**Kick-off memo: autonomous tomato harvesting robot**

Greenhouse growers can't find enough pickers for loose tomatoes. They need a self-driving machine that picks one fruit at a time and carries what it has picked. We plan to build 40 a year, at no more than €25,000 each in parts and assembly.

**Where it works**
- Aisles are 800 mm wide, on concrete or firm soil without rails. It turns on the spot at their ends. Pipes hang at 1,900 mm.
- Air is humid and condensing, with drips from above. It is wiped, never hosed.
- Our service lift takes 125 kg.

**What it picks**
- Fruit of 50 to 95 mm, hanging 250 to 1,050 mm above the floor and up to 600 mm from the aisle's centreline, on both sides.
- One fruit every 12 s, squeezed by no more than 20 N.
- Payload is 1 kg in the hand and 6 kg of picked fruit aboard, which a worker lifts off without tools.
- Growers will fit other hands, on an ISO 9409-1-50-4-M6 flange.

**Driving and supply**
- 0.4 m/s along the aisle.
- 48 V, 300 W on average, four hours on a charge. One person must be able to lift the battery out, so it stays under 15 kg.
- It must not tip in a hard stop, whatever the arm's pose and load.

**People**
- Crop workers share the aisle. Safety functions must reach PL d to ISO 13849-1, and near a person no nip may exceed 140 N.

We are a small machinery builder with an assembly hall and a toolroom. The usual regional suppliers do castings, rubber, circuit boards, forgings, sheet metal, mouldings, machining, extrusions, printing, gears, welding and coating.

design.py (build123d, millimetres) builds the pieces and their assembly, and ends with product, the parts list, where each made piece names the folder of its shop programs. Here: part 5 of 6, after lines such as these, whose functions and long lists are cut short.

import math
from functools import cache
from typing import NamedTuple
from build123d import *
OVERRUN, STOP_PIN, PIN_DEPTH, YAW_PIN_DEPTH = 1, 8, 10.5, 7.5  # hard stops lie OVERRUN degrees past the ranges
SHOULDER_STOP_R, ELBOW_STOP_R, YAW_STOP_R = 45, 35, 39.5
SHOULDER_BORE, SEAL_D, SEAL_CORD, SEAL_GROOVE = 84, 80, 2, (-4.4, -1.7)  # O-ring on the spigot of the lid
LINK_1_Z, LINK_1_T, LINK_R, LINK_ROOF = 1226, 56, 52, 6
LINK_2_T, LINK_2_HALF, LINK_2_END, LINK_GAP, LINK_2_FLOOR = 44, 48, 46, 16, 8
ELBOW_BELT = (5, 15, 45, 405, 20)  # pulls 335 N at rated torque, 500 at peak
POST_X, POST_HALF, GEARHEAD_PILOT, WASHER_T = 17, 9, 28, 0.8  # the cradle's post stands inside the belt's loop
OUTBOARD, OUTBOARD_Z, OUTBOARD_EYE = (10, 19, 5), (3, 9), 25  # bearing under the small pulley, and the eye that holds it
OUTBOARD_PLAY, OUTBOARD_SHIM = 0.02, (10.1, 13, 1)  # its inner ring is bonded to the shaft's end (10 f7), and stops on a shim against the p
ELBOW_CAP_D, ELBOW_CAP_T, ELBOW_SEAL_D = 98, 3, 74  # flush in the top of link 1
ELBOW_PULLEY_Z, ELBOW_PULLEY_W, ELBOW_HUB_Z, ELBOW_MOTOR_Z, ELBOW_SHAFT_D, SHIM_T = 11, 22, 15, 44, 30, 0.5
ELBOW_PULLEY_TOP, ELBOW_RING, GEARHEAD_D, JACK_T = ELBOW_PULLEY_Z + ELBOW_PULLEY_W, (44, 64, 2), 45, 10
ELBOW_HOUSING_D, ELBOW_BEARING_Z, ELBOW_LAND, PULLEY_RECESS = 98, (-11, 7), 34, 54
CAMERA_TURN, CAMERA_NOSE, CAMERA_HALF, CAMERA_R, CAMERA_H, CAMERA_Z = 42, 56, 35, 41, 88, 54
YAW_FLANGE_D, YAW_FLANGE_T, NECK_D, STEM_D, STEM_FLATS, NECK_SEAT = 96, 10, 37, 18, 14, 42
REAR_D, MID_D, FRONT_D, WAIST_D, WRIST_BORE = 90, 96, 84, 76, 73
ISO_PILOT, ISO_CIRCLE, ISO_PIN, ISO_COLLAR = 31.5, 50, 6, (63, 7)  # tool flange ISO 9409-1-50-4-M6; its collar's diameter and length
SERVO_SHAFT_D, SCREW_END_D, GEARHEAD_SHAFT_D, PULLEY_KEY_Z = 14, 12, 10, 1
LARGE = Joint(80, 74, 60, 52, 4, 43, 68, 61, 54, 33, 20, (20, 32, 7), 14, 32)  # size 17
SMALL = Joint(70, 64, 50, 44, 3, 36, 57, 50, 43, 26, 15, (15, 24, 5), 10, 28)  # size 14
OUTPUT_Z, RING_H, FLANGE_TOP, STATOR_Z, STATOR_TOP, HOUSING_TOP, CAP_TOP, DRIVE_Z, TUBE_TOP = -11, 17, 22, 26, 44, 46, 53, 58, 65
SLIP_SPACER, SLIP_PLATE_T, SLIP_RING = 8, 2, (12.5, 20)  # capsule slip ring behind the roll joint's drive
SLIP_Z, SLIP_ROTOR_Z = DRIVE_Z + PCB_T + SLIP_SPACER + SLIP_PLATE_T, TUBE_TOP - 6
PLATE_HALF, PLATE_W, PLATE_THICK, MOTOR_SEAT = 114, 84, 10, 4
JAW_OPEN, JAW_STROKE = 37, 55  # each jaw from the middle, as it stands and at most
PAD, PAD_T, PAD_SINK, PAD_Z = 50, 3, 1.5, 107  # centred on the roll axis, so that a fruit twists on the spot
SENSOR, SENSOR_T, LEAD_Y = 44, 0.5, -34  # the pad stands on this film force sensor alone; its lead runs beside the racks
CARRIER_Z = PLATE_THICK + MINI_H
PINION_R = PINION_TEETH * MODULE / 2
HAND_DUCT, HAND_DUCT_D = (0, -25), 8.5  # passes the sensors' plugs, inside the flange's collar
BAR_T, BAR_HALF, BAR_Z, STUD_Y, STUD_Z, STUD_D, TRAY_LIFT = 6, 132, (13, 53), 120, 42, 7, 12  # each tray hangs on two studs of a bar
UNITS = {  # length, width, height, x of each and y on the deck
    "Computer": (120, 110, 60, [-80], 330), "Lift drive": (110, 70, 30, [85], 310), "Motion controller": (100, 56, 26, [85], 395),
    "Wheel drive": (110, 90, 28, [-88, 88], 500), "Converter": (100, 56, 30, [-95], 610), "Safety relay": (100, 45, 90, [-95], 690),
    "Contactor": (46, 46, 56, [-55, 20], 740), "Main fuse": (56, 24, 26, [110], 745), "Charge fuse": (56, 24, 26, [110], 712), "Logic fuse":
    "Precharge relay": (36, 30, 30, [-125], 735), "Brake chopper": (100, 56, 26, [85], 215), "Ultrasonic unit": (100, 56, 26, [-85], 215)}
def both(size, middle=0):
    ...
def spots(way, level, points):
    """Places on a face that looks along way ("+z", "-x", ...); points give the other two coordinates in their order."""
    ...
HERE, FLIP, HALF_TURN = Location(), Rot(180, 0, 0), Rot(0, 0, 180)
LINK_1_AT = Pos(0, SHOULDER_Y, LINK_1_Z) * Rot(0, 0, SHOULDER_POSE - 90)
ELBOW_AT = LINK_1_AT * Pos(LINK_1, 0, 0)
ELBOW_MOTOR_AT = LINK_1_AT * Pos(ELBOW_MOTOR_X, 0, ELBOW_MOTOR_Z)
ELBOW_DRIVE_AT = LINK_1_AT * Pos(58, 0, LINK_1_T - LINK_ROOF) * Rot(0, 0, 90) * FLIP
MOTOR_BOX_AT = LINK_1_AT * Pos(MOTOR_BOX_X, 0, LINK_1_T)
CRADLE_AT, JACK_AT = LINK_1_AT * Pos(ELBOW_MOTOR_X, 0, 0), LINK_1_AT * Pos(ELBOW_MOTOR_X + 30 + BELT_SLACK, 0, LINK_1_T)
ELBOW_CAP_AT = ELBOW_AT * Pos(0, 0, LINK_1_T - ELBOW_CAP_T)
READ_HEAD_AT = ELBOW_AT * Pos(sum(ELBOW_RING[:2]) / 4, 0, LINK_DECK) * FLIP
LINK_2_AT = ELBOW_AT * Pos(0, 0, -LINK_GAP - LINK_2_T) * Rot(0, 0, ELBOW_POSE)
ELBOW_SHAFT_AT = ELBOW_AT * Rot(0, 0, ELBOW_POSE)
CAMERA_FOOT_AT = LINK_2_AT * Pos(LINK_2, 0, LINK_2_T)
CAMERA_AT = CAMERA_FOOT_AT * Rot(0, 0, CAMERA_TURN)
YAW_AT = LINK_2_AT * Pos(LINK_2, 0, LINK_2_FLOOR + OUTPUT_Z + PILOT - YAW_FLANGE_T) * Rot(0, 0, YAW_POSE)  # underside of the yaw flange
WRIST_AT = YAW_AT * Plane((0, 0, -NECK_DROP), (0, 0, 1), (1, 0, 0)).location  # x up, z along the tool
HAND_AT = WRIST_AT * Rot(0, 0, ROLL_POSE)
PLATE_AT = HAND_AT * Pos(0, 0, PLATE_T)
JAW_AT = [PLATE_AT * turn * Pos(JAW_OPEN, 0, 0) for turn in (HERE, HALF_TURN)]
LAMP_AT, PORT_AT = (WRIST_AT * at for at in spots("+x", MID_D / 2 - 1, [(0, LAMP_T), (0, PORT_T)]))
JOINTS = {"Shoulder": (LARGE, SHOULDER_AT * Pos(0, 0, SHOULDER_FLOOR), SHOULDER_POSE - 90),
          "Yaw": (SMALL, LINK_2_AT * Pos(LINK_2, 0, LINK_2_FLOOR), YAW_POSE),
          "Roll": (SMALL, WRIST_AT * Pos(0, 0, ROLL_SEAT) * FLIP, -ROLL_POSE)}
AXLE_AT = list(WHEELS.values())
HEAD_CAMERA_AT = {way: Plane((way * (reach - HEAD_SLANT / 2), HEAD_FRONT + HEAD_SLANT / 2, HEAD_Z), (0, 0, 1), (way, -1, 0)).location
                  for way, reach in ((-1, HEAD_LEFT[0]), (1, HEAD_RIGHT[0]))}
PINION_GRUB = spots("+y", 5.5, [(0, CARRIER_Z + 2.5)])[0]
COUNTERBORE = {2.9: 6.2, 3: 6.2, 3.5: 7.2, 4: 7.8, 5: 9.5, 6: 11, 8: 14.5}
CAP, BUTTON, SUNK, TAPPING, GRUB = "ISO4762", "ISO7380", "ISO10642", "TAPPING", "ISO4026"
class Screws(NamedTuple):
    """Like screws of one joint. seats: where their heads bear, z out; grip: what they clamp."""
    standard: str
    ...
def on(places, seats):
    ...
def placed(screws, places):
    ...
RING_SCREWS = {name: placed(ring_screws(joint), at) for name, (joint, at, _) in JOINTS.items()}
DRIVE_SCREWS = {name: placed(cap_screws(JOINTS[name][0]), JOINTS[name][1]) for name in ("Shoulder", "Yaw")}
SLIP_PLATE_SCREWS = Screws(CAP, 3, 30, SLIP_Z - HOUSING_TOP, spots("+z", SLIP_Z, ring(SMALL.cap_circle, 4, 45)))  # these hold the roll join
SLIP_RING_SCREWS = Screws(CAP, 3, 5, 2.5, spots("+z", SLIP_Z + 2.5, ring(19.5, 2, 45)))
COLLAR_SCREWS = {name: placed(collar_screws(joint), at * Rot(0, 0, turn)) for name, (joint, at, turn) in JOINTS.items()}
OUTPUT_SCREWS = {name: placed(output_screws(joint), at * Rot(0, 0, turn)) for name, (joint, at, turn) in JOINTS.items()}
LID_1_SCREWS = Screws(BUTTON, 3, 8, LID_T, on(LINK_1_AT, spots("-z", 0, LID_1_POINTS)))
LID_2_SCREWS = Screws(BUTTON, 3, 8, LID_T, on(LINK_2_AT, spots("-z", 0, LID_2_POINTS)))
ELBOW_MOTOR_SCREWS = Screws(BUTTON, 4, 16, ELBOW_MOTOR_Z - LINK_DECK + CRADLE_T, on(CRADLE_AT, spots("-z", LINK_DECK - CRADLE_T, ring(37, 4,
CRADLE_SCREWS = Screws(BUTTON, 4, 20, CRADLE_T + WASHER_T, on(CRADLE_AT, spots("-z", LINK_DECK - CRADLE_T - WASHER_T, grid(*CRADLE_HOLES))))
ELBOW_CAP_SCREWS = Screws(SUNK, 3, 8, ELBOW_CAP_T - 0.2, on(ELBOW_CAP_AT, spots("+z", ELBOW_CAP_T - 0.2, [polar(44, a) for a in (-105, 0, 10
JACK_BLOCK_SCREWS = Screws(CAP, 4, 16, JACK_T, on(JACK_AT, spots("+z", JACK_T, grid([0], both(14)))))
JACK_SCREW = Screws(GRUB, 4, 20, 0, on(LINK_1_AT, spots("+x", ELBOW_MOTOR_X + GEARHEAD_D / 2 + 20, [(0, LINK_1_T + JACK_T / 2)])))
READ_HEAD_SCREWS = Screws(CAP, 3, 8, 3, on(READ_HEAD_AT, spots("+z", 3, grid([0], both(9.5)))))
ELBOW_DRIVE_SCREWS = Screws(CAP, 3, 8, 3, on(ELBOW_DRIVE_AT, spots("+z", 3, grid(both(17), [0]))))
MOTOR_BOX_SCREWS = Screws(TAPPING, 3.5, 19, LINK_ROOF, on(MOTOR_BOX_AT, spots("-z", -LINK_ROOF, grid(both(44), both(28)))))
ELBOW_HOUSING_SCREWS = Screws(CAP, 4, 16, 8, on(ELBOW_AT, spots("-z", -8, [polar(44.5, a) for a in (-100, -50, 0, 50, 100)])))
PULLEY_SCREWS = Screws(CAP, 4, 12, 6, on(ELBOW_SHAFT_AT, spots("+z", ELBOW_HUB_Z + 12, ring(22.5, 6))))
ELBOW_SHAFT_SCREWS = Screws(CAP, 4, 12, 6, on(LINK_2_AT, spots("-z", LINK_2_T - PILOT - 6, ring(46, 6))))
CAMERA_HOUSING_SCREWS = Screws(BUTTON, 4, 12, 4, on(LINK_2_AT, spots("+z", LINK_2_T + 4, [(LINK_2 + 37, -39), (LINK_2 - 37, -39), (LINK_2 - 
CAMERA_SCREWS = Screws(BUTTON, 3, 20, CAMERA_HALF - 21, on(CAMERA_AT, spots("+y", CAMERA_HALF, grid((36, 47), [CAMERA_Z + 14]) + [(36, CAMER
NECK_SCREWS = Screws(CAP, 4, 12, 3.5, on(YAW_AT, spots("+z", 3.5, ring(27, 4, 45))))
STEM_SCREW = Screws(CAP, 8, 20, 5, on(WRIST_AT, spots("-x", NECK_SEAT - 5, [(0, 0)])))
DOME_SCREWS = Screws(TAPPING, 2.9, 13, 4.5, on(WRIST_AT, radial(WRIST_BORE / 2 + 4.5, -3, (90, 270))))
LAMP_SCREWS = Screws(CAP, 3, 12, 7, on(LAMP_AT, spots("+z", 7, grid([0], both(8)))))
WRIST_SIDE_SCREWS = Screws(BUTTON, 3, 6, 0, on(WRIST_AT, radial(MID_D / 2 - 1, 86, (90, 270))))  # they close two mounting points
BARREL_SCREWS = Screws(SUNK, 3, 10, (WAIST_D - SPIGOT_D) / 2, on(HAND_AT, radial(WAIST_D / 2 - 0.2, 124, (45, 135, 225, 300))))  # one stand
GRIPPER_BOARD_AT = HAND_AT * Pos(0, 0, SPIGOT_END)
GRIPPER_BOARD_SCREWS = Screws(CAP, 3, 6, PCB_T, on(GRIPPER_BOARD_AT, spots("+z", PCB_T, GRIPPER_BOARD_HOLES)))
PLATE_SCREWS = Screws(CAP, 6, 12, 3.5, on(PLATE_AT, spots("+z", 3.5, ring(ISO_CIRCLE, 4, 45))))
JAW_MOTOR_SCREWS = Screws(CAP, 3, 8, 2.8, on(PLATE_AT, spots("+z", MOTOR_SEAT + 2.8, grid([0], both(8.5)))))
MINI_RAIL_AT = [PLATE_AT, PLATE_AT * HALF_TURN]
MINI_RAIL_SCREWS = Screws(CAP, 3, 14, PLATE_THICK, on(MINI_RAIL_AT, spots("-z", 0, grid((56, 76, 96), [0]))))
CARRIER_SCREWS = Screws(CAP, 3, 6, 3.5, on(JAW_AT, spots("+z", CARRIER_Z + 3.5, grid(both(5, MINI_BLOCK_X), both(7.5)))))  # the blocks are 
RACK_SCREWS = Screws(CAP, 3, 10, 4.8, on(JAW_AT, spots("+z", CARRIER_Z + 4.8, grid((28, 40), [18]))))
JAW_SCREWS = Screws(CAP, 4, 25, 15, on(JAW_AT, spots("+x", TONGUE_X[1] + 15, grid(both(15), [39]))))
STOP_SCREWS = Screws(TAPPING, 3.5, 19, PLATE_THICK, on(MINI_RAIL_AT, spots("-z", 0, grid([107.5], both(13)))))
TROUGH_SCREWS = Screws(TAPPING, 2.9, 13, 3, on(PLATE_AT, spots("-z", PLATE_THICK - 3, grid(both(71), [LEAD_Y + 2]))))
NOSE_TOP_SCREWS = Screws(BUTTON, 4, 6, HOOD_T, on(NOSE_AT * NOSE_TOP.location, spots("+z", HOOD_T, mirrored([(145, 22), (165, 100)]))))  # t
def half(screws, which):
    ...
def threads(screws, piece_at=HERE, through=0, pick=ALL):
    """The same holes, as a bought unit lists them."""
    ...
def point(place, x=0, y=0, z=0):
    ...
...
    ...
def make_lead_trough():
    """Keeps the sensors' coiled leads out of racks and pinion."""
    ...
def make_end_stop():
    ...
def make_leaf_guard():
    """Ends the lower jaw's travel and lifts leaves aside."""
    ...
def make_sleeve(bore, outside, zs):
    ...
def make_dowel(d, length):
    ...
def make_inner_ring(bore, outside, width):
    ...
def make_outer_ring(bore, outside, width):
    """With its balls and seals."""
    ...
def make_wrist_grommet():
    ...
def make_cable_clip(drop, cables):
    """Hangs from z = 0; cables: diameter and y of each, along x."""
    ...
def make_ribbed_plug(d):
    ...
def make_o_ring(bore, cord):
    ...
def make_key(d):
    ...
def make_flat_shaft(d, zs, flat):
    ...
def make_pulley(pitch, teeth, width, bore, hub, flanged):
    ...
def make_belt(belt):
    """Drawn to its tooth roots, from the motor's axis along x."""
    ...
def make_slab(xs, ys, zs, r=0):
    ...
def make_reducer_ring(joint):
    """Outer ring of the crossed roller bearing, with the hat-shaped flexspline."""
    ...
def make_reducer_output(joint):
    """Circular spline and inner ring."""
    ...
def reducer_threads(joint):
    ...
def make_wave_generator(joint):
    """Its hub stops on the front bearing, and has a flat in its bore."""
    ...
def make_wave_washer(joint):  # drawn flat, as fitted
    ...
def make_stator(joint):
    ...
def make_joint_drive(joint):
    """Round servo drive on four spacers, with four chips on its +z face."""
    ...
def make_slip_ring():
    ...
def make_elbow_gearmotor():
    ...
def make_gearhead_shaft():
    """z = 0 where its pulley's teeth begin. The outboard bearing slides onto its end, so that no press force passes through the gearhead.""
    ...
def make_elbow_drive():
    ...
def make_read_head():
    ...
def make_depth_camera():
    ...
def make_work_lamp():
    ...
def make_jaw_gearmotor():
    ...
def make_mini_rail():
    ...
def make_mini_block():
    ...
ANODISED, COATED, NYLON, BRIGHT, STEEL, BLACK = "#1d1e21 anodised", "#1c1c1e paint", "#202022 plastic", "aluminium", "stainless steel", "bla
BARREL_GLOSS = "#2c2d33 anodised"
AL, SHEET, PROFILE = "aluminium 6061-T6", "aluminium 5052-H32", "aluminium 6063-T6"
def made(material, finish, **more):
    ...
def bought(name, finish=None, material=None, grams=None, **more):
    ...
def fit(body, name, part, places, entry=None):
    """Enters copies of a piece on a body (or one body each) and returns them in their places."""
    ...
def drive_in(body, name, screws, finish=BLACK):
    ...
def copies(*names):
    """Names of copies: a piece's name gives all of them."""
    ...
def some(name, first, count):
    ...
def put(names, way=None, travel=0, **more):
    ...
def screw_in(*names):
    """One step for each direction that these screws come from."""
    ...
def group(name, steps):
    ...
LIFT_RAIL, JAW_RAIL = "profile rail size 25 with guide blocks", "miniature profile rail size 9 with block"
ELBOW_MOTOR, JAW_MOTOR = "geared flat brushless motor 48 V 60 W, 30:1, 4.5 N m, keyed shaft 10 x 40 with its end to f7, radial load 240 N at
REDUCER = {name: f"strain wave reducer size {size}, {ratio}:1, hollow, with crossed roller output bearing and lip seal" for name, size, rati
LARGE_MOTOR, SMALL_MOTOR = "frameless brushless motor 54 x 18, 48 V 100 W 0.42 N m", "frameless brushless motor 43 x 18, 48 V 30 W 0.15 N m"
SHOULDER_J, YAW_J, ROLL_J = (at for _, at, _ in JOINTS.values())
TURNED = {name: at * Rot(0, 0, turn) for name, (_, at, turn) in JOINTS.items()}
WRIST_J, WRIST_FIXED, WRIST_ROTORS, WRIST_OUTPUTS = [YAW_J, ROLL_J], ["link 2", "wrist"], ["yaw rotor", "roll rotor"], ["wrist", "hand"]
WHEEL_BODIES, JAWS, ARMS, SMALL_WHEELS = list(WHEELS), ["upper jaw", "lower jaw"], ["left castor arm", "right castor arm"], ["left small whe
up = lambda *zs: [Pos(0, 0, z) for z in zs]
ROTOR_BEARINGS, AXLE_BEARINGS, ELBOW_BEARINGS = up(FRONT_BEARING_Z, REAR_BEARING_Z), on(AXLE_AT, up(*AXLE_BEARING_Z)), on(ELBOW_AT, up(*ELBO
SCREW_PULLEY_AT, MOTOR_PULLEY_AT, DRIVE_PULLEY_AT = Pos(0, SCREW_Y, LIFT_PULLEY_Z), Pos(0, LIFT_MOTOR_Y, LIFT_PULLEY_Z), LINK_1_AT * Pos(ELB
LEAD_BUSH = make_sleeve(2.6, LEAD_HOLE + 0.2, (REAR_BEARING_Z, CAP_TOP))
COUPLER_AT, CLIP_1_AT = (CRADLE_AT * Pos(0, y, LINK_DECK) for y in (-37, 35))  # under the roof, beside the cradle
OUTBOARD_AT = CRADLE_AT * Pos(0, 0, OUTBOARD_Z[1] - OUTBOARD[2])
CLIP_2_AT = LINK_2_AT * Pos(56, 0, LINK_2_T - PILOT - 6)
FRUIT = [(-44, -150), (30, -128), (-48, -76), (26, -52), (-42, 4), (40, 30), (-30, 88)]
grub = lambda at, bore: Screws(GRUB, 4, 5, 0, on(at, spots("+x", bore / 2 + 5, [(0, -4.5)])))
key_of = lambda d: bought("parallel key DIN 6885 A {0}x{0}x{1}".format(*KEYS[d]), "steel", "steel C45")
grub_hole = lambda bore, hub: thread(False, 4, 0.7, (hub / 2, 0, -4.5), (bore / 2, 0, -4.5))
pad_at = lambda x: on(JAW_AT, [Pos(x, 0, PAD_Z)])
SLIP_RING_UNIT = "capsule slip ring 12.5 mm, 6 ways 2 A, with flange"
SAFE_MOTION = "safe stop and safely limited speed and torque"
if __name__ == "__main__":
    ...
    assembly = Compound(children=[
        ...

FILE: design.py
        *fit("link 1", "Shoulder reducer output", make_reducer_output(LARGE), TURNED["Shoulder"], bought(REDUCER["Shoulder"], "steel", "steel", 270, threads=reducer_threads(LARGE))),  # Shoulder reducer output
        *fit("shoulder rotor", "Shoulder wave generator", make_wave_generator(LARGE), SHOULDER_J, bought(REDUCER["Shoulder"], "steel", "steel", 70)),  # Shoulder wave generator
        *fit("carriage", "Shoulder motor housing", make_shoulder_motor_housing(), SHOULDER_J, made(AL, BRIGHT)),  # Shoulder motor housing
        *fit("carriage", "Shoulder motor cap", make_shoulder_motor_cap(), SHOULDER_J, made(AL, BRIGHT)),  # Shoulder motor cap
        *fit("carriage", "Shoulder stator", make_stator(LARGE), SHOULDER_J, bought(LARGE_MOTOR, "copper", "electrical steel", 150)),  # Shoulder stator
        *fit("shoulder rotor", "Shoulder rotor", make_sleeve(LARGE.shaft + 3.06, LARGE.rotor, (STATOR_Z + 2, STATOR_TOP - 2)), SHOULDER_J, bought(LARGE_MOTOR, BLACK, "steel", 45)),  # Shoulder rotor
        *fit("shoulder rotor", "Shoulder rotor shaft", make_shoulder_rotor_shaft(), SHOULDER_J, made("steel C45", "steel")),  # Shoulder rotor shaft
        *fit("carriage", "Shoulder bearing outer ring", make_outer_ring(*LARGE.bearing), on(SHOULDER_J, ROTOR_BEARINGS), bought("BEARING 6804")),  # Shoulder bearing outer ring
        *fit("shoulder rotor", "Shoulder bearing inner ring", make_inner_ring(*LARGE.bearing), on(SHOULDER_J, ROTOR_BEARINGS), bought("BEARING 6804")),  # Shoulder bearing inner ring
        *fit("carriage", "Shoulder wave washer", make_wave_washer(LARGE), SHOULDER_J, bought("wave spring washer for a 32 bearing, 1.5 high when free", "steel", "spring steel")),  # Shoulder wave washer
        *fit("carriage", "Lead bush", LEAD_BUSH, SHOULDER_J * Pos(0, lead_radius(LARGE), 0), bought("silicone bush 2.6 x 4.7 x 8.5", "grey plastic", "silicone")),  # Lead bush
        *fit("shoulder rotor", "Shoulder motor encoder ring", make_sleeve(LARGE.shaft + 0.06, LARGE.shaft + 12, (CAP_TOP + 1, DRIVE_Z - 1)), SHOULDER_J, bought("magnetic encoder ring 20 x 32", BLACK, "steel", 8)),  # Shoulder motor encoder ring
        *fit("link 1", "Shoulder output encoder ring", make_sleeve(LARGE.tube + 0.06, LARGE.tube + 14, (DRIVE_Z + 2.5, DRIVE_Z + 5.5)), SHOULDER_J, bought("absolute magnetic encoder ring 14 x 28", BLACK, "steel", 8)),  # Shoulder output encoder ring
        *fit("carriage", "Shoulder drive", make_joint_drive(LARGE), SHOULDER_J, bought(f"round servo drive board 48 V 8 A, CAN, with two encoder read heads, {SAFE_MOTION}", "green plastic", "FR4", 35)),  # Shoulder drive
        *fit("link 1", "Shoulder cable tube", make_shoulder_cable_tube(), TURNED["Shoulder"], made("stainless steel 303", STEEL)),  # Shoulder cable tube
        *drive_in("link 1", "Collar screw, thread lock", COLLAR_SCREWS["Shoulder"]),  # Collar screw, thread lock
        *drive_in("carriage", "Reducer screw, thread lock", RING_SCREWS["Shoulder"]),  # Reducer screw, thread lock
        *drive_in("carriage", "Drive screw", DRIVE_SCREWS["Shoulder"]),  # Drive screw
        *drive_in("link 1", "Shoulder output screw, thread lock", OUTPUT_SCREWS["Shoulder"]),  # Shoulder output screw, thread lock
        # Link 1 and elbow
        *fit("link 1", "Upper arm", make_link_1(), LINK_1_AT, made(AL, ANODISED)),  # Upper arm
        *fit("link 1", "Upper arm lid", make_link_1_lid(), LINK_1_AT, made(SHEET, ANODISED)),  # Upper arm lid
        *drive_in("link 1", "Upper arm lid screw", LID_1_SCREWS),  # Upper arm lid screw
        *fit("link 1", "Stop pin", make_dowel(STOP_PIN, 16), LINK_1_AT * Pos(-SHOULDER_STOP_R, 0, LINK_1_T - PIN_DEPTH), bought("ISO2338 8x16")),  # Stop pin
        *fit("link 1", "Elbow motor box", make_motor_box(), MOTOR_BOX_AT, made("PA12", NYLON)),  # Elbow motor box
        *drive_in("link 1", "Motor box screw", MOTOR_BOX_SCREWS),  # Motor box screw
        *fit("link 1", "Motor box gasket", make_motor_box_gasket(), MOTOR_BOX_AT, made("foam", "black foam")),  # Motor box gasket
        *fit("link 1", "Elbow gearmotor", make_elbow_gearmotor(), ELBOW_MOTOR_AT, bought(ELBOW_MOTOR, "steel", "steel", 620, threads=threads(ELBOW_MOTOR_SCREWS, ELBOW_MOTOR_AT, 9))),  # Elbow gearmotor
        *fit("elbow motor", "Elbow gearmotor shaft", make_gearhead_shaft(), DRIVE_PULLEY_AT, bought(ELBOW_MOTOR, "steel", "steel", 35)),  # Elbow gearmotor shaft
        *fit("elbow motor", "Elbow motor key", make_key(GEARHEAD_SHAFT_D), on(DRIVE_PULLEY_AT, up(PULLEY_KEY_Z)), key_of(GEARHEAD_SHAFT_D)),  # Elbow motor key
        *drive_in("link 1", "Elbow motor screw, thread lock", ELBOW_MOTOR_SCREWS),  # Elbow motor screw, thread lock
        *fit("link 1", "Elbow motor cradle", make_cradle(), CRADLE_AT, made(AL, BRIGHT)),  # Elbow motor cradle
        *fit("link 1", "Cradle washer", make_sleeve(4.3, 9, (0, WASHER_T)), on(CRADLE_SCREWS.seats, up(-WASHER_T)), bought("ISO7089 M4")),  # Cradle washer
        *drive_in("link 1", "Cradle screw, thread lock", CRADLE_SCREWS),  # Cradle screw, thread lock
        *fit("link 1", "Outboard bearing outer ring", make_outer_ring(*OUTBOARD), OUTBOARD_AT, bought("BEARING 6800")),  # Outboard bearing outer ring
        *fit("elbow motor", "Outboard bearing inner ring", make_inner_ring(*OUTBOARD), OUTBOARD_AT, bought("BEARING 6800")),  # Outboard bearing inner ring
        *fit("elbow motor", "Outboard shim", make_sleeve(*OUTBOARD_SHIM[:2], (0, OUTBOARD_SHIM[2])), OUTBOARD_AT * Pos(0, 0, OUTBOARD[2]), bought("shim ring 10 x 13 x 1", "steel", "steel")),  # Outboard shim
        *fit("link 1", "Jack block", make_jack_block(), JACK_AT, made(AL, BRIGHT)),  # Jack block
        *drive_in("link 1", "Jack block screw", JACK_BLOCK_SCREWS),  # Jack block screw
        *drive_in("link 1", "Jack screw, thread lock", JACK_SCREW),  # Jack screw, thread lock
        *fit("elbow motor", "Elbow motor pulley", make_pulley(*ELBOW_BELT[:2], ELBOW_PULLEY_W, GEARHEAD_SHAFT_D, 20, True), DRIVE_PULLEY_AT, bought("timing pulley GT3 5M 15 teeth, bore 10 with keyway", BRIGHT, "aluminium", threads=grub_hole(GEARHEAD_SHAFT_D, 20))),  # Elbow motor pulley
        *drive_in("elbow motor", "Pulley set screw, thread lock", grub(DRIVE_PULLEY_AT, GEARHEAD_SHAFT_D)),  # Pulley set screw, thread lock
        *fit("link 1", "Elbow belt", make_belt(ELBOW_BELT), DRIVE_PULLEY_AT * Pos(0, 0, 1), bought("toothed belt GT3 405-5M-20", "black rubber", "rubber CR", 33)),  # Elbow belt
        *fit("link 1", "Elbow drive", make_elbow_drive(), ELBOW_DRIVE_AT, bought(f"servo drive 48 V 5 A, CAN, with two encoder inputs, {SAFE_MOTION}", BRIGHT, "aluminium", 30)),  # Elbow drive
        *drive_in("link 1", "Elbow drive screw", ELBOW_DRIVE_SCREWS),  # Elbow drive screw
        *fit("link 1", "Data coupler", make_slab(both(15), both(6), (-12, 0), 2), COUPLER_AT, bought("in-line Ethernet coupler on a self-adhesive foot", "black plastic", "PA6", 8)),  # Data coupler
        *fit("link 1", "Upper arm cable clip", make_cable_clip(6, [(6, 0)]), CLIP_1_AT, bought("self-adhesive cable clip 6", "black plastic", "PA6", 1)),  # Upper arm cable clip
        *fit("link 1", "Elbow housing", make_elbow_housing(), ELBOW_AT, made(AL, ANODISED)),  # Elbow housing
        *drive_in("link 1", "Elbow housing screw", ELBOW_HOUSING_SCREWS),  # Elbow housing screw
        *fit("link 1", "Elbow bearing outer ring", make_outer_ring(ELBOW_SHAFT_D, 42, 7), ELBOW_BEARINGS, bought("sealed angular contact ball bearing 71806 30x42x7", "steel", "steel", 17)),  # Elbow bearing outer ring
        *fit("link 2", "Elbow bearing inner ring", make_inner_ring(ELBOW_SHAFT_D, 42, 7), ELBOW_BEARINGS, bought("sealed angular contact ball bearing 71806 30x42x7", "steel", "steel", 9)),  # Elbow bearing inner ring
        *fit("link 2", "Elbow shaft", make_elbow_shaft(), ELBOW_SHAFT_AT, made("stainless steel 303", STEEL)),  # Elbow shaft
        *fit("link 2", "Preload shim", make_sleeve(ELBOW_SHAFT_D + 0.1, ELBOW_LAND, (0, SHIM_T)), ELBOW_BEARINGS[1] * Pos(0, 0, 7), bought("peelable shim ring 30 x 34 x 0.5", STEEL, "stainless steel")),  # Preload shim
        *fit("link 2", "Elbow pulley", make_elbow_pulley(), ELBOW_SHAFT_AT, made(AL, BRIGHT)),  # Elbow pulley
        *drive_in("link 2", "Elbow pulley screw, thread lock", PULLEY_SCREWS),  # Elbow pulley screw, thread lock
        *fit("link 2", "Elbow encoder ring", make_sleeve(ELBOW_RING[0] + 0.06, ELBOW_RING[1], (0, ELBOW_RING[2])), ELBOW_SHAFT_AT * Pos(0, 0, ELBOW_PULLEY_TOP), bought("absolute magnetic encoder ring 44 x 64", BLACK, "steel", 26)),  # Elbow encoder ring
        *fit("link 1", "Elbow read head", make_read_head(), READ_HEAD_AT, bought("absolute encoder read head 5 V", "black plastic", "PA6", 6)),  # Elbow read head
        *drive_in("link 1", "Read head screw", READ_HEAD_SCREWS),  # Read head screw
        *fit("link 1", "Elbow cap", make_elbow_cap(), ELBOW_CAP_AT, made(AL, ANODISED)),  # Elbow cap
        *fit("link 1", "Elbow cap seal", make_o_ring(ELBOW_SEAL_D, SEAL_CORD), ELBOW_CAP_AT * Pos(0, 0, sum(SEAL_GROOVE) / 2), bought("ORING 74x2")),  # Elbow cap seal
        *drive_in("link 1", "Elbow cap screw", ELBOW_CAP_SCREWS),  # Elbow cap screw
        # Link 2 and camera
        *fit("link 2", "Forearm", make_link_2(), LINK_2_AT, made(AL, ANODISED)),  # Forearm
        *drive_in("link 2", "Elbow shaft screw, thread lock", ELBOW_SHAFT_SCREWS),  # Elbow shaft screw, thread lock
        *fit("link 2", "Stop pin", make_dowel(STOP_PIN, 16), LINK_2_AT * Pos(ELBOW_STOP_R, 0, LINK_2_T - PIN_DEPTH)),  # Stop pin
        *fit("link 2", "Forearm cable clip", make_cable_clip(12, [(5, -4), (6, 4)]), CLIP_2_AT, bought("self-adhesive twin cable clip 5 and 6", "black plastic", "PA6", 2)),  # Forearm cable clip
        *fit("link 2", "Forearm lid", make_link_2_lid(), LINK_2_AT, made(SHEET, ANODISED)),  # Forearm lid
        *drive_in("link 2", "Forearm lid screw", LID_2_SCREWS),  # Forearm lid screw
        *fit("link 2", "Camera housing", make_camera_housing(), CAMERA_AT, made("PA12", NYLON)),  # Camera housing
        *fit("link 2", "Camera gasket", make_camera_gasket(), CAMERA_FOOT_AT, made("foam", "black foam")),  # Camera gasket
        *drive_in("link 2", "Camera housing screw", CAMERA_HOUSING_SCREWS),  # Camera housing screw
        *fit("link 2", "Depth camera", make_depth_camera(), CAMERA_AT, bought("depth camera 42 x 42 x 23, Ethernet-powered 24 V 2 W", BRIGHT, "aluminium", 60, threads=threads(CAMERA_SCREWS, CAMERA_AT, 8))),  # Depth camera
        *drive_in("link 2", "Depth camera screw", CAMERA_SCREWS, STEEL),  # Depth camera screw
        *fit("link 2", "Camera window", make_slab((CAMERA_NOSE - 1.5, CAMERA_NOSE), both(24), both(24, CAMERA_Z)), CAMERA_AT, bought("coated glass window 48 x 48 x 1.5", "clear", "glass", 9)),  # Camera window
        # Wrist yaw and roll
        *fit("link 2", "Yaw reducer", make_reducer_ring(SMALL), YAW_J, bought(REDUCER["Yaw"], "steel", "steel", 190)),  # Yaw reducer
        *fit("wrist", "Yaw reducer output", make_reducer_output(SMALL), TURNED["Yaw"], bought(REDUCER["Yaw"], "steel", "steel", 170, threads=reducer_threads(SMALL))),  # Yaw reducer output
        *fit("yaw rotor", "Yaw wave generator", make_wave_generator(SMALL), YAW_J, bought(REDUCER["Yaw"], "steel", "steel", 50)),  # Yaw wave generator
        *fit("wrist", "Roll reducer", make_reducer_ring(SMALL), ROLL_J, bought(REDUCER["Roll"], "steel", "steel", 190)),  # Roll reducer
        *fit("hand", "Roll reducer output", make_reducer_output(SMALL), TURNED["Roll"], bought(REDUCER["Roll"], "steel", "steel", 170, threads=reducer_threads(SMALL))),  # Roll reducer output
        *fit("roll rotor", "Roll wave generator", make_wave_generator(SMALL), ROLL_J, bought(REDUCER["Roll"], "steel", "steel", 50)),  # Roll wave generator
        *fit(WRIST_FIXED, "Wrist motor housing", make_wrist_motor_housing(), WRIST_J, made(AL, BRIGHT)),  # Wrist motor housing
        *fit(WRIST_FIXED, "Wrist motor cap", make_wrist_motor_cap(), WRIST_J, made(AL, BRIGHT)),  # Wrist motor cap
        *fit(WRIST_FIXED, "Wrist stator", make_stator(SMALL), WRIST_J, bought(SMALL_MOTOR, "copper", "electrical steel", 90)),  # Wrist stator
        *fit(WRIST_ROTORS, "Wrist rotor", make_sleeve(SMALL.shaft + 3.06, SMALL.rotor, (STATOR_Z + 2, STATOR_TOP - 2)), WRIST_J, bought(SMALL_MOTOR, BLACK, "steel", 28)),  # Wrist rotor
        *fit(WRIST_ROTORS, "Wrist rotor shaft", make_wrist_rotor_shaft(), WRIST_J, made("steel C45", "steel")),  # Wrist rotor shaft
        *fit(WRIST_FIXED, "Wrist bearing outer ring", make_outer_ring(*SMALL.bearing), on(WRIST_J, ROTOR_BEARINGS), bought("BEARING 6802")),  # Wrist bearing outer ring
        *fit(WRIST_ROTORS, "Wrist bearing inner ring", make_inner_ring(*SMALL.bearing), on(WRIST_J, ROTOR_BEARINGS), bought("BEARING 6802")),  # Wrist bearing inner ring
        *fit(WRIST_FIXED, "Wrist wave washer", make_wave_washer(SMALL), WRIST_J, bought("wave spring washer for a 24 bearing, 1.5 high when free", "steel", "spring steel")),  # Wrist wave washer
        *fit(WRIST_FIXED, "Lead bush", LEAD_BUSH, on(WRIST_J, [Pos(0, lead_radius(SMALL), 0)])),  # Lead bush
        *fit(WRIST_ROTORS, "Wrist motor encoder ring", make_sleeve(SMALL.shaft + 0.06, SMALL.shaft + 12, (CAP_TOP + 1, DRIVE_Z - 1)), WRIST_J, bought("magnetic encoder ring 15 x 27", BLACK, "steel", 6)),  # Wrist motor encoder ring
        *fit(WRIST_OUTPUTS, "Wrist output encoder ring", make_sleeve(SMALL.tube + 0.06, SMALL.tube + 14, (DRIVE_Z + 2.5, DRIVE_Z + 5.5)), WRIST_J, bought("absolute magnetic encoder ring 10 x 24", BLACK, "steel", 6)),  # Wrist output encoder ring
        *fit(WRIST_FIXED, "Wrist drive", make_joint_drive(SMALL), WRIST_J, bought(f"round servo drive board 48 V 3 A, CAN, with two encoder read heads, {SAFE_MOTION}", "green plastic", "FR4", 25)),  # Wrist drive
        *fit(WRIST_OUTPUTS, "Wrist cable tube", make_wrist_cable_tube(), [TURNED["Yaw"], TURNED["Roll"]], made("stainless steel 303", STEEL)),  # Wrist cable tube
        *[screw for body, name in zip(WRIST_OUTPUTS, ("Yaw", "Roll")) for screw in drive_in(body, "Collar screw, thread lock", COLLAR_SCREWS[name])],  # Collar screw, thread lock
        *[screw for body, name in zip(WRIST_FIXED, ("Yaw", "Roll")) for screw in drive_in(body, "Reducer screw, thread lock", RING_SCREWS[name])],  # Reducer screw, thread lock
        *drive_in("link 2", "Drive screw", DRIVE_SCREWS["Yaw"]),  # Drive screw

        *fit("wrist", "Slip ring spacer", make_sleeve(3.2, 6, (0, SLIP_SPACER)), on(on(ROLL_J, SLIP_PLATE_SCREWS.seats), up(-SLIP_PLATE_T - SLIP_SPACER)), bought("spacer 3.2 x 6 x 8", BRIGHT, "aluminium")),  # Slip ring spacer
        *fit("wrist", "Slip ring plate", make_slip_ring_plate(), ROLL_J, made("stainless steel 304", STEEL)),  # Slip ring plate
        *drive_in("wrist", "Slip ring plate screw", placed(SLIP_PLATE_SCREWS, ROLL_J)),  # Slip ring plate screw
        *fit("wrist", "Slip ring", make_slip_ring(), ROLL_J, bought(SLIP_RING_UNIT, "black plastic", "PC", 12)),  # Slip ring
        *fit("hand", "Slip ring rotor", make_sleeve(0, 5, (SLIP_ROTOR_Z, SLIP_Z + 13.9)), ROLL_J, bought(SLIP_RING_UNIT, "black plastic", "PC", 3)),  # Slip ring rotor
        *fit("hand", "Slip ring bush", make_sleeve(4.8, SMALL.tube - 1.8, (SLIP_ROTOR_Z + 0.5, TUBE_TOP)), ROLL_J, bought("silicone bush 4.8 x 8.2 x 5.5", "grey plastic", "silicone")),  # Slip ring bush
        *drive_in("wrist", "Slip ring screw, nylon patch", placed(SLIP_RING_SCREWS, ROLL_J)),  # Slip ring screw, nylon patch
        *[screw for body, name in zip(WRIST_OUTPUTS, ("Yaw", "Roll")) for screw in drive_in(body, "Wrist output screw, thread lock", OUTPUT_SCREWS[name])],  # Wrist output screw, thread lock
        *fit("wrist", "Yaw flange", make_yaw_flange(), YAW_AT, made(AL, ANODISED)),  # Yaw flange
        *fit("wrist", "Yaw stop pin", make_dowel(STOP_PIN, 12), YAW_AT * Pos(YAW_STOP_R, 0, YAW_FLANGE_T - YAW_PIN_DEPTH), bought("ISO2338 8x12")),  # Yaw stop pin
        *fit("wrist", "Neck", make_neck(), YAW_AT, made("aluminium 7075-T6", ANODISED)),  # Neck
        *drive_in("wrist", "Neck screw, thread lock", NECK_SCREWS),  # Neck screw, thread lock
        *fit("wrist", "Wrist housing", make_wrist_housing(), WRIST_AT, made(AL, BARREL_GLOSS)),  # Wrist housing
        *fit("wrist", "Wrist grommet", make_wrist_grommet(), PORT_AT, bought("split cable entry grommet 14 for cables 5 and 2, IP65", "black rubber", "rubber EPDM")),  # Wrist grommet
        *drive_in("wrist", "Wrist side screw", WRIST_SIDE_SCREWS, STEEL),  # Wrist side screw
        *drive_in("wrist", "Stem screw, thread lock", STEM_SCREW),  # Stem screw, thread lock
        *fit("wrist", "Blanking plug", make_ribbed_plug(COUNTERBORE[8]), WRIST_AT * spots("+x", 1 - REAR_D / 2 + 1.5, [(0, 0)])[0], bought("ribbed blanking plug 14.5", "black plastic", "LDPE", 1)),  # Blanking plug
        *fit("wrist", "Wrist dome", make_dome(), WRIST_AT, made("PA12", NYLON)),  # Wrist dome
        *drive_in("wrist", "Dome screw", DOME_SCREWS),  # Dome screw
        *fit("wrist", "Work lamp", make_work_lamp(), LAMP_AT, bought("LED work lamp 24 V 2 W", "grey paint", "aluminium", 20)),  # Work lamp
        *drive_in("wrist", "Lamp screw", LAMP_SCREWS),  # Lamp screw
        *fit("hand", "Roll flange", make_roll_flange(), HAND_AT, made(AL, ANODISED)),  # Roll flange
        *fit("hand", "Gripper board", make_gripper_board(), GRIPPER_BOARD_AT, made("FR4", "green plastic")),  # Gripper board
        *drive_in("hand", "Board screw", GRIPPER_BOARD_SCREWS),  # Board screw
        *fit("hand", "Front barrel", make_barrel(), HAND_AT, made(AL, BARREL_GLOSS)),  # Front barrel
        *drive_in("hand", "Barrel screw, thread lock", BARREL_SCREWS, STEEL),  # Barrel screw, thread lock
        *fit("hand", "Flange dowel", make_dowel(ISO_PIN, 12), PLATE_AT * Pos(0, ISO_CIRCLE / 2, -7), bought("ISO2338 6x12")),  # Flange dowel
        # Gripper
        *fit("hand", "Gripper plate", make_gripper_plate(), PLATE_AT, made(AL, "#77787c anodised")),  # Gripper plate
        *fit("hand", "Sensor lead bush", make_sleeve(5, HAND_DUCT_D + 0.2, (0, PLATE_THICK)), PLATE_AT * Pos(*HAND_DUCT, 0), bought("split silicone bush 5 x 8.7 x 10", "grey plastic", "silicone")),  # Sensor lead bush
        *drive_in("hand", "Gripper plate screw, thread lock", PLATE_SCREWS),  # Gripper plate screw, thread lock
        *fit("hand", "Gripper gearmotor", make_jaw_gearmotor(), PLATE_AT, bought(JAW_MOTOR, "steel", "steel", 105, threads=threads(JAW_MOTOR_SCREWS, PLATE_AT, 6.5))),  # Gripper gearmotor
        *fit("pinion", "Gripper gearmotor shaft", make_flat_shaft(4, (-10, CARRIER_Z + 6), (CARRIER_Z - 4, CARRIER_Z + 6)), PLATE_AT * Rot(0, 0, 90), bought(JAW_MOTOR, "steel", "steel", 4)),  # Gripper gearmotor shaft
        *drive_in("hand", "Gripper motor screw", JAW_MOTOR_SCREWS),  # Gripper motor screw
        *fit("pinion", "Pinion", make_pinion(), PLATE_AT, made("brass C360", "brass")),  # Pinion
        *drive_in("pinion", "Pinion set screw, thread lock", Screws(GRUB, 3, 4, 0, [PLATE_AT * PINION_GRUB])),  # Pinion set screw, thread lock
        *fit("hand", "Gripper rail", make_mini_rail(), MINI_RAIL_AT, bought(JAW_RAIL, STEEL, "stainless steel", 32, threads=threads(MINI_RAIL_SCREWS, PLATE_AT, 5, half(MINI_RAIL_SCREWS, 0)))),  # Gripper rail
        *drive_in("hand", "Gripper rail screw", MINI_RAIL_SCREWS, STEEL),  # Gripper rail screw
        *fit(JAWS, "Gripper block", make_mini_block(), JAW_AT, bought(JAW_RAIL, STEEL, "stainless steel", 16, threads=threads(CARRIER_SCREWS, JAW_AT[0], 3, half(CARRIER_SCREWS, 0)))),  # Gripper block
        *fit(JAWS, "Rack", make_rack(), JAW_AT, made("stainless steel 303", STEEL)),  # Rack
        *fit(JAWS, "Carrier", make_carrier(), JAW_AT, made(AL, ANODISED)),  # Carrier
        *drive_in(JAWS, "Rack screw, thread lock", RACK_SCREWS),  # Rack screw, thread lock
        *drive_in(JAWS, "Carrier screw, thread lock", CARRIER_SCREWS),  # Carrier screw, thread lock
        *fit("upper jaw", "Upper jaw", make_upper_jaw(), JAW_AT[0], made("PA12", NYLON)),  # Upper jaw
        *fit("lower jaw", "Lower jaw", make_lower_jaw(), JAW_AT[1], made("PA12", NYLON)),  # Lower jaw
        *drive_in(JAWS, "Jaw screw, thread lock", JAW_SCREWS, STEEL),  # Jaw screw, thread lock
        *fit(JAWS, "Force sensor", make_slab((0, SENSOR_T), both(SENSOR / 2), both(SENSOR / 2)), pad_at(PAD_T), bought("film force sensor 44 x 44, 20 N, adhesive on both faces", "black plastic", "PET", 1)),  # Force sensor
        *fit(JAWS, "Jaw pad", make_pad(), pad_at(0), made("rubber EPDM", "black rubber")),  # Jaw pad
        *fit("hand", "Lead trough", make_lead_trough(), PLATE_AT, made("PA12", NYLON)),  # Lead trough
        *drive_in("hand", "Trough screw", TROUGH_SCREWS, STEEL),  # Trough screw
        *fit("hand", "End stop", make_end_stop(), PLATE_AT, made("PA12", NYLON)),  # End stop
        *fit("hand", "Leaf guard", make_leaf_guard(), PLATE_AT * HALF_TURN, made("PA12", NYLON)),  # Leaf guard
        *drive_in("hand", "End stop screw", STOP_SCREWS, STEEL),  # End stop screw
    ])

    UP, DOWN, FRONT, BACK, RIGHT, LEFT = (0, 0, 1), (0, 0, -1), (0, -1, 0), (0, 1, 0), (1, 0, 0), (-1, 0, 0)
    AHEAD, BEHIND = way_of(HAND_AT), way_of(HAND_AT, z=-1)
    bearing = lambda name, k: [f"{name} bearing outer ring-{k}", f"{name} bearing inner ring-{k}"]

    def joint_steps(name, family, k, number):
        """Builds a strain wave joint on the bench; k counts within its family, number among all three."""
        top, bottom, part = way_of(JOINTS[name][1]), way_of(JOINTS[name][1], z=-1), lambda what: f"{family} {what}-{k}"
        held = screw_in(*some("Drive screw", 4 * number - 3, 4)) if name in DRIVE_SCREWS else [
            put("Slip ring bush", top, 8), put("Slip ring spacer", top, 5), put("Slip ring plate", top, 5), *screw_in("Slip ring plate screw"), put(["Slip ring", "Slip ring rotor"], top, 14), *screw_in("Slip ring screw, nylon patch")]
        return [group(f"{name} rotor", [put(part("rotor shaft")), put(part("rotor"), top, 35), put(bearing(family, 2 * k - 1), bottom, 32), put(bearing(family, 2 * k), top, 16)]),
                group(f"{name} joint", [put(part("motor housing")), put(part("stator"), top, 25), put(f"@{name} rotor", top, 55), put(part("wave washer"), top, 8), put(part("motor cap"), top, 16),
                                        put(f"Lead bush-{number}", top, 10), put(part("motor encoder ring"), top, 6), put(part("drive"), top, 12),
                                        put([f"{name} reducer-1", f"{name} reducer output-1", f"{name} wave generator-1"], bottom, 25), put(part("cable tube"), bottom, 80),
                                        *screw_in(*some("Collar screw, thread lock", 3 * number - 2, 3)), put(part("output encoder ring"), top, 8), *held])]

    def axle_steps(k):
        out, inward = way_of(AXLE_AT[k - 1]), way_of(AXLE_AT[k - 1], z=-1)
        return group(f"axle {k}", [put(f"Axle housing-{k}"), put(bearing("Axle", 2 * k - 1), inward, 20), put(f"Axle spacer-{k}", out, 45), put(bearing("Axle", 2 * k), out, 20), put(f"Axle-{k}", inward, 130),
                                   put(some("Axle key", 2 * k - 1, 2), way_of(AXLE_AT[k - 1], 0, 1, 0), 8), put([f"Wheel gearmotor-{k}", f"Wheel gearmotor shaft-{k}"], inward, 70),
                                   *screw_in(*some("Gearmotor screw, thread lock", 4 * k - 3, 4))])

    def castor_steps(k, side, out):
        inward = [-v for v in out]
        return [group(f"{side} castor arm", [put(f"Castor arm-{k}"), put(f"Pivot bush-{k}", out, 18), put([f"Small wheel {part}-{k}" for part in ("sleeve", "hub", "tyre")], out, 10),
                                             *screw_in(f"Small wheel bolt-{k}"), put(f"Small wheel nut-{k}", inward, 18)]),
                group(f"{side} castor", [put(f"{side} castor block-1"), put(f"Ultrasonic head-{k}", FRONT, 22), *screw_in(f"Ultrasonic head set screw, thread lock-{3 - k}"),
                                         put(f"Castor spring-{k}", DOWN, 55), put(f"@{side} castor arm", DOWN, 60), put(f"Pivot pin-{k}", out, 42)])]

    def jaw_steps(k, name):
        inner = way_of(JAW_AT[k - 1], -1, 0, 0)
        return [group(f"carrier {k}", [put(f"Carrier-{k}"), put(f"Rack-{k}", BEHIND, 10), *screw_in(*some("Rack screw, thread lock", 2 * k - 1, 2))]),
                group(name, [put(f"{name}-1"), put(f"Force sensor-{k}", inner, 5), put(f"Jaw pad-{k}", inner, 5)])]

    # "threaded" and "opened": grommets are folded into their holes, belts are laid round their pulleys and the O-ring is stretched over its spigot, all by hand
    # Each cable is drawn in before the lid or cover over it goes on; the order lists no cables
    order = [
        # The welded chassis
        put("Tub"), put("Bulkhead", UP, 260), put("Front wall", FRONT, 20), put("Rear wall", BACK, 20), put("Switch grommet", in_place="threaded"),
        *castor_steps(1, "Left", LEFT), *castor_steps(2, "Right", RIGHT), put(["@Left castor", "@Right castor"], FRONT, 30), *screw_in("Castor screw, thread lock"),
        # The mast, on a table
        group("ball screw", [put(["Ball screw", "Ball nut"]), put("Nut yoke", UP, 380), *screw_in("Ball nut screw, thread lock"), put("Switch magnet-2", DOWN, 5)]),
        group("float block", [put("Float block"), put(bearing("Floating", 1), UP, 15), put("Bearing retainer-2", UP, 5), *screw_in(*some("Retainer screw", 5, 4)), put("Limit switch-2", UP, 52), put("Switch nut-2", UP, 30), put("Low buffer", UP, 12)]),
        group("top buffer", [put(["Top buffer rod", "Top buffer"]), put("Buffer nut", UP, 20)]),
        group("bridge", [put("Bridge"), put("@top buffer", DOWN, 16), put("Limit switch-1", UP, 42), put("Switch nut-1", UP, 12), put("Head block", FRONT, 10), *screw_in("Head block screw"), put("Beacon", UP, 10)]),
        group("carriage", [put("Carriage plate"), put(some("Drag chain end", 3, 2), BACK, 10), *screw_in("Moving end screw"), put("Rub strip", FRONT, 10), *screw_in("Strip screw")]),
        group("left upright", [put("Left upright"), put("Tie rivet nut", RIGHT, 17), put("Spine tie", RIGHT, 10), *screw_in("Tie wall screw, thread lock")]),
        group("mast", [
            put("Spine"), put(some("Spine dowel", 1, 2), DOWN, 10), put(some("Spine dowel", 3, 2), UP, 10), put("Lift rail", FRONT, 30), *screw_in("Rail screw"), put("Guide block", UP, 430), put("@ball screw", RIGHT, 100),
            put("@float block", path=[[0, 0, -30], [0, 60, 0]]), *screw_in("Float block screw"), put("@carriage", FRONT, 40), *screw_in("Guide block screw, thread lock", "Yoke screw, thread lock"),
            put("Switch flag", UP, 10), put("Switch magnet-1", UP, 5), *screw_in("Flag screw, thread lock"), put("@bridge", UP, 220), *screw_in(*some("Spine screw", 3, 2)),
            put(bearing("Fixed", 1), UP, 55), put(bearing("Fixed", 2), UP, 46), put("Lock nut", UP, 38), put("Bearing retainer-1", UP, 38), *screw_in(*some("Retainer screw", 1, 4)),
            put("Screw key", BACK, 5), put("Screw pulley", UP, 30), *screw_in("Pulley set screw, thread lock-2"), put(["Lift servo", "Lift servo shaft"], DOWN, 40), *screw_in("Lift servo screw, thread lock"),
            put("Servo key", BACK, 5), put("Servo pulley", UP, 24), *screw_in("Pulley set screw, thread lock-1"), put("Lift belt", in_place="threaded"),
            put("Foot plate", DOWN, 20), *screw_in(*some("Spine screw", 1, 2)), put("Rail end plate", FRONT, 10), *screw_in("Rail end screw"),
            put("@left upright", LEFT, 90), *screw_in("Tie spine screw, thread lock"), put("Right upright", RIGHT, 90), *screw_in("Foot screw", "Bridge screw, thread lock"), put(["Mast slot nut", "Cover slot nut"], UP, 1620),
            *[put(some("Rivet nut", first, 2) + some("Rivet nut", first + 4, 2), way, 12) for first, way in ((1, RIGHT), (3, LEFT))],
            put(["Left upright cap", "Right upright cap"], UP, 40), *screw_in("Upright cap screw")]),
        put("@mast", FRONT, 260), *screw_in("Mast screw, thread lock"), put(["Duct grommet", "Wall grommet", "Tray switch grommet"], in_place="threaded"),
        # Wheel drives and wheels
        *[axle_steps(k) for k in (1, 2, 3, 4)],
        *[step for k, way, end in ((1, -1, "Front"), (2, 1, "Front"), (3, -1, "Rear"), (4, 1, "Rear")) for step in (
            put(f"@axle {k}", path=[[-way * 102, 0, 0], [0, 0, 400]]), *screw_in(*some("Axle housing screw, thread lock", 4 * k - 3, 4)), put(f"Hub-{k}", (way, 0, 0), 75), put(f"Axle nut-{k}", (way, 0, 0), 25))],
        # Supply and control
        put("Battery mat", UP, 360), put("Battery", UP, 360),
        group("deck", [put("Deck"), put(["Standoff", *some("Clinch nut", 7, 2)], DOWN, 12), put("Deck grommet", in_place="threaded"), put("Power board", UP, 10), *screw_in(*some("Board screw", 1, 4)), put(list(UNITS), UP, 20), *screw_in("Unit screw, nylon patch")]),
        put("@deck", UP, 180), *screw_in("Deck screw"), group("strap", [put("Battery strap"), put(some("Clinch nut", 5, 2), FRONT, 5)]), put("@strap", UP, 170),
        *screw_in("Strap screw", "Strap wall screw"),
        group("scanner", [put("Scanner shelf"), put("Laser scanner", UP, 10), *screw_in("Scanner screw")]), put("@scanner", BACK, 20), *screw_in("Shelf screw"),
        put("Bumper", BACK, 20), *screw_in("Bumper screw"), put("Cable gland", BACK, 10), put("Gland nut", FRONT, 5),
        # The arm, from the shoulder outward
        *joint_steps("Shoulder", "Shoulder", 1, 1), *joint_steps("Yaw", "Wrist", 1, 2), *joint_steps("Roll", "Wrist", 2, 3),
        group("shoulder lid", [put("Shoulder lid"), put("Shoulder lid seal", in_place="opened"), put(["Arm plug", "Arm plug cap"], UP, 10), put("Data plug", UP, 10)]),
        group("shoulder", [put("Shoulder housing"), put("@Shoulder joint", UP, 80), *screw_in(*some("Reducer screw, thread lock", 1, 8)), put("@shoulder lid", UP, 10), *screw_in("Shoulder lid screw")]),
        put("@shoulder", FRONT, 20), *screw_in("Shoulder housing screw, thread lock"),
        group("elbow", [put("Elbow housing"), put(bearing("Elbow", 1), DOWN, 12), put(bearing("Elbow", 2), UP, 10), put("Elbow shaft", DOWN, 42), put("Preload shim", UP, 10), put("Elbow pulley", UP, 10), *screw_in("Elbow pulley screw, thread lock"),
                        put("Elbow encoder ring", UP, 5)]),
        group("elbow motor", [put(["Elbow gearmotor", "Elbow gearmotor shaft"]), put("Elbow motor key", way_of(DRIVE_PULLEY_AT, 0, 1, 0), 5), put("Elbow motor pulley", DOWN, 40), *screw_in("Pulley set screw, thread lock-3"),
                              put("Outboard shim", DOWN, 8), put(bearing("Outboard", 1), DOWN, 8)]),
        group("elbow cap", [put("Elbow cap"), put("Elbow cap seal", in_place="opened"), put("Elbow read head", DOWN, 5), *screw_in("Read head screw")]),
        # The belt goes in before the elbow unit, whose pulley rises into the slack loop; the cradle's screws are tightened once the jack screw has tensioned it
        group("upper arm", [put("Upper arm"), put("Stop pin-1", UP, 12), put("Elbow motor cradle", DOWN, 50), put("Cradle washer", DOWN, 40), *screw_in("Cradle screw, thread lock"),
                            put("@elbow motor", UP, 55), *screw_in("Elbow motor screw, thread lock"), put(["Elbow drive", "Data coupler", "Upper arm cable clip"], DOWN, 55), *screw_in("Elbow drive screw"),
                            put("Elbow belt", path=[[16 * v for v in way_of(LINK_1_AT, -1, 0, 0)], [0, 0, -40]]), put("@elbow", DOWN, 40), *screw_in("Elbow housing screw"),
                            put("Jack block", way_of(LINK_1_AT, 1, 0, 0), 20), *screw_in("Jack block screw"), *screw_in("Jack screw, thread lock"), put("@elbow cap", UP, 25), *screw_in("Elbow cap screw"),
                            put("Motor box gasket", UP, 85), put("Elbow motor box", UP, 85), *screw_in("Motor box screw")]),
        put("@upper arm", DOWN, 20), *screw_in("Shoulder output screw, thread lock"), put("Upper arm lid", DOWN, 10), *screw_in("Upper arm lid screw"),
        group("camera", [put("Camera housing"), put("Depth camera", path=[[23 * v for v in way_of(CAMERA_AT, -1, 0, 0)], [0, 0, -80]]), *screw_in("Depth camera screw"), put("Camera window", way_of(CAMERA_AT, 1, 0, 0), 5)]),
        group("neck", [put("Yaw flange"), put("Yaw stop pin", UP, 10), put("Neck", DOWN, 5), *screw_in("Neck screw, thread lock")]),
        group("forearm", [put("Forearm"), put("Stop pin-2", UP, 12), put("Forearm cable clip", DOWN, 38), put("@Yaw joint", UP, 50), *screw_in(*some("Reducer screw, thread lock", 9, 8)), put("Camera gasket", UP, 40), put("@camera", UP, 40), *screw_in("Camera housing screw")]),
        put("@forearm", DOWN, 12), *screw_in("Elbow shaft screw, thread lock"), put("Forearm lid", DOWN, 10), *screw_in("Forearm lid screw"), put("@neck", DOWN, 10), *screw_in(*some("Wrist output screw, thread lock", 1, 8)),
        *jaw_steps(1, "Upper jaw"), *jaw_steps(2, "Lower jaw"),
        group("gripper plate", [put("Gripper plate"), put("Sensor lead bush", AHEAD, 12), put(["Gripper gearmotor", "Gripper gearmotor shaft"], BEHIND, 35), *screw_in("Gripper motor screw"), put("Pinion", AHEAD, 18), *screw_in("Pinion set screw, thread lock"),
                                put(["Gripper rail-1", "Gripper block-1"], AHEAD, 10), put(["Gripper rail-2", "Gripper block-2"], AHEAD, 10), *screw_in("Gripper rail screw")]),
        # The gripper is finished with its barrel; its leads are long enough to be plugged into the board just before the barrel slides home
        group("gripper", [put("Front barrel"), put("Flange dowel", AHEAD, 10), put("@gripper plate", AHEAD, 50), *screw_in("Gripper plate screw, thread lock"),
                          put("@carrier 1", AHEAD, 20), put("@carrier 2", path=[[4 * v for v in AHEAD], [60 * v for v in way_of(JAW_AT[1], 0, 1, 0)]]), *screw_in("Carrier screw, thread lock"),
                          put("Lead trough", AHEAD, 40), *screw_in("Trough screw"), put(["@Upper jaw", "@Lower jaw"], AHEAD, 25), *screw_in("Jaw screw, thread lock"),
                          put(["End stop", "Leaf guard"], AHEAD, 15), *screw_in("End stop screw")]),
        group("wrist", [put("Wrist housing"), put("@Roll joint", BEHIND, 130), *screw_in(*some("Reducer screw, thread lock", 17, 8)), put("Work lamp", UP, 10), *screw_in("Lamp screw", "Wrist side screw"),
                        put("Wrist grommet", UP, 5), put("Roll flange", AHEAD, 10), *screw_in(*some("Wrist output screw, thread lock", 9, 8)), put("Gripper board", AHEAD, 10),
                        *screw_in(*some("Board screw", 5, 3)), put("@gripper", AHEAD, 20), *screw_in("Barrel screw, thread lock")]),
        put("@wrist", DOWN, 10), put("Stem screw, thread lock", DOWN, 90), put("Blanking plug", DOWN, 12), put("Wrist dome", BEHIND, 18), *screw_in("Dome screw"),
        # Sensors, covers, trays and wheels
        put("Left head box", LEFT, 60), put("Right head box", RIGHT, 60), *[put(some("Head box screw", first, 2), way, 80) for first, way in ((1, RIGHT), (3, LEFT))], put("Head grommet", in_place="threaded"),
        put("Key hole plug-1", RIGHT, 8), put("Key hole plug-2", LEFT, 8),
        *[put([f"Head camera-{k}", f"Head camera window-{k}"], way_of(HEAD_CAMERA_AT[way]), 35) for k, way in ((1, -1), (2, 1))], *screw_in("Head camera screw"),
        put(["Head box cover", "Right head box cover"], FRONT, 5), *screw_in("Head box cover screw"), put("Vent plug", FRONT, 8),
        *[step for k, way in ((1, RIGHT), (2, LEFT)) for step in (group(f"side block {k}", [put(f"Side block-{k}"), *[put(f"{what}-{k}", [-v for v in way], 50) for what in ("Range sensor", "Sensor gasket")]]),
                                                                       put(f"@side block {k}", way, 10))],
        *screw_in("Side block screw"),
        group("mast cover", [put("Mast cover"), put(some("Clinch nut", 9, 6), FRONT, 5), put("Window pane", BACK, 5), *screw_in("Pane screw"), put(some("Drag chain end", 1, 2), FRONT, 10), *screw_in("Fixed end screw"),
                             put("Panel gasket-6", BACK, 5), put(some("Panel spacer", 11, 2), BACK, 5), put(["Stop button box-2", "Stop button-2"], BACK, 10), *screw_in(*some("Panel screw", 11, 2))]),
        put("@mast cover", BACK, 40), put("Lift motor cover", path=[[0, 0, 34], [0, 190, 0]]), *screw_in("Cover screw, thread lock"),
        *[group(f"{side} tray hanger", [put(f"{side} tray bracket"), put(f"Tray bar-{k}", way, 10), *screw_in(*some("Tray screw", 2 * k - 1, 2)), put(some("Tray stud", 2 * k - 1, 2), way, 9),
                                        put(f"Tray switch-{k}", [-v for v in way], 14), put(f"Tray switch nut-{k}", [-v for v in way], 42), put(f"Tray cable clip-{k}", BACK, 5), *screw_in(f"Tray clip screw-{k}")])
          for k, side, way in ((1, "Left", LEFT), (2, "Right", RIGHT))],
        put(["@Left tray hanger", "@Right tray hanger"], BACK, 10), *screw_in("Bracket screw"), *[put(f"Tray-{k}", path=[[0, 0, TRAY_LIFT], [20 * way, 0, 0]]) for k, way in ((1, -1), (2, 1))],
        group("nose", [put("Nose cover"), put(some("Clinch nut", 15, 4), way_of(NOSE_TOP_SCREWS.seats[0], z=-1), 5), *screw_in("Nose top screw")]),
        put("Nose gasket", UP, 10), put("@nose", path=[[0, 1, 0], [0, 0, 55], [0, 10, 0], [0, 0, 70]]), *screw_in("Nose screw"),
        group("hood", [put("Hood"), put(some("Clinch nut", 1, 4), DOWN, 5), put(some("Panel gasket", 1, 5), UP, 5), put(some("Panel spacer", 1, 10), UP, 5),
                       put(["Main switch", "Charge socket", "Reset button", "Antenna"], UP, 10), put(["Stop button box-1", "Stop button-1"], UP, 10), *screw_in(*some("Panel screw", 1, 10))]),
        put("@hood", UP, 165), *screw_in("Hood screw"), put(["Hatch gasket", "Hatch spacer"], UP, 10), put("Battery hatch", UP, 20), *screw_in("Hatch screw"),
        *[put([f"{end} rim-{k}", f"{end} tyre-{k}"], way, 60) for end in ("Front", "Rear") for k, way in ((1, LEFT), (2, RIGHT))], *screw_in("Wheel screw, thread lock"),
        put("Cable tie", in_place="tied"), put("Tray liner", UP, 150), put("Tomato", UP, 150)]

    joins = [["Tub-1", f"{wall}-1", "weld"] for wall in ("Front wall", "Bulkhead", "Rear wall")]  # TIG fillets
    joins += [[copy, sheet, "press"] for copy, sheet in zip(copies("Clinch nut"), 4 * ["Hood-1"] + 2 * ["Battery strap-1"] + 2 * ["Deck-1"] + 6 * ["Mast cover-1"] + 4 * ["Nose cover-1"])]
    joins += [[copy, "Deck-1", "press"] for copy in copies("Standoff")]  # clinched
    joins += [[copy, f"{side} upright-1", "crimp"] for copy, side in zip(copies("Rivet nut"), 2 * ["Right", "Right", "Left", "Left"])] + [[copy, "Left upright-1", "crimp"] for copy in copies("Tie rivet nut")]  # set with rivet nut pliers
    joins += [[f"Axle bearing outer ring-{k}", f"Axle housing-{(k + 1) // 2}", "press"] for k in range(1, 9)]
    joins += [join for k, side in ((1, "Left"), (2, "Right")) for join in ([f"Pivot bush-{k}", f"Castor arm-{k}", "press"], [f"Pivot pin-{k}", f"{side} castor block-1", "press"])]
    joins += [["Floating bearing inner ring-1", "Ball screw-1", "press"]]
    joins += [["Outboard bearing inner ring-1", "Elbow gearmotor shaft-1", "glue"]]  # anaerobic retaining compound: 140 mm2 at 15 MPa hold 2 kN; the outer ring floats, so the bond takes no thrust
    joins += [[copy, "Spine-1", "press"] for copy in copies("Spine dowel")]
    joins += [[copy, "Elbow housing-1", "press"] for copy in copies("Elbow bearing outer ring")]
    for name, family, k in (("Shoulder", "Shoulder", 1), ("Yaw", "Wrist", 1), ("Roll", "Wrist", 2)):  # glue: retaining compound
        shaft, housing, tube = (f"{family} {what}-{k}" for what in ("rotor shaft", "motor housing", "cable tube"))
        joins += [[f"{family} stator-{k}", housing, "glue"], [f"{family} rotor-{k}", shaft, "glue"], [f"{family} motor encoder ring-{k}", shaft, "glue"], [f"{name} wave generator-1", shaft, "glue"],
                  [f"{family} output encoder ring-{k}", tube, "glue"], [bearing(family, 2 * k - 1)[0], housing, "glue"], *[[bearing(family, n)[1], shaft, "press"] for n in (2 * k - 1, 2 * k)]]
    joins += [["Stop pin-1", "Upper arm-1", "press"], ["Stop pin-2", "Forearm-1", "press"], ["Yaw stop pin-1", "Yaw flange-1", "press"]]
    joins += [["Elbow encoder ring-1", "Elbow pulley-1", "glue"], ["Slip ring bush-1", "Wrist cable tube-2", "press"], ["Slip ring rotor-1", "Slip ring bush-1", "press"], ["Wrist grommet-1", "Wrist housing-1", "press"]]
    joins += [["Flange dowel-1", "Front barrel-1", "press"], ["Blanking plug-1", "Wrist housing-1", "press"], ["Camera window-1", "Camera housing-1", "glue"]]
    joins += [["Vent plug-1", "Left head box-1", "snap"], ["Key hole plug-1", "Right upright-1", "snap"], ["Key hole plug-2", "Left upright-1", "snap"]]
    joins += [join for k, name in ((1, "Upper jaw"), (2, "Lower jaw")) for join in ([f"Force sensor-{k}", f"{name}-1", "glue"], [f"Jaw pad-{k}", f"Force sensor-{k}", "glue"])]
    joins += [["Switch magnet-1", "Switch flag-1", "glue"], ["Switch magnet-2", "Nut yoke-1", "glue"]]
    joins += [[f"{what}-1", f"{base}-1", "glue"] for what, base in (("Battery mat", "Tub"), ("Hatch gasket", "Hood"), ("Nose gasket", "Front wall"), ("Motor box gasket", "Upper arm"), ("Camera gasket", "Forearm"),
                                                                    ("Data coupler", "Upper arm"), ("Upper arm cable clip", "Upper arm"), ("Forearm cable clip", "Forearm"))]  # self-adhesive
    joins += [[copy, sheet, "glue"] for copy, sheet in zip(copies("Panel gasket"), 5 * ["Hood-1"] + ["Mast cover-1"])]  # self-adhesive
    joins += [[copy, cap, "press"] for copy, cap in zip(copies("Lead bush", "Sensor lead bush"), copies("Shoulder motor cap", "Wrist motor cap", "Gripper plate"))]
    joins += [[f"Tray liner-{k}", f"Tray-{k}", "rests"] for k in (1, 2)] + [[copy, f"Tray liner-{1 + k // len(FRUIT)}", "rests"] for k, copy in enumerate(copies("Tomato"))]

    def hinge(name, base, moves, at, axis=None, **more):
        return {"name": name, "type": "hinge", "on": base, "moves": moves, "at": point(at), "axis": list(axis or way_of(at)), **more}

    # The ranges are the controller's. Shoulder, elbow and yaw meet their stop pins OVERRUN degrees further; the roll feeds the gripper through a slip ring, so it needs neither a stop nor a count of its turns.
    # Not every pose within them is free: the controller also keeps the hand off mast and trays
    swing = lambda limit, pose: [-limit - pose, limit - pose]
    JAW_RATIO, JAW_RANGE = math.radians(PINION_R), [-JAW_OPEN, JAW_STROKE - JAW_OPEN]
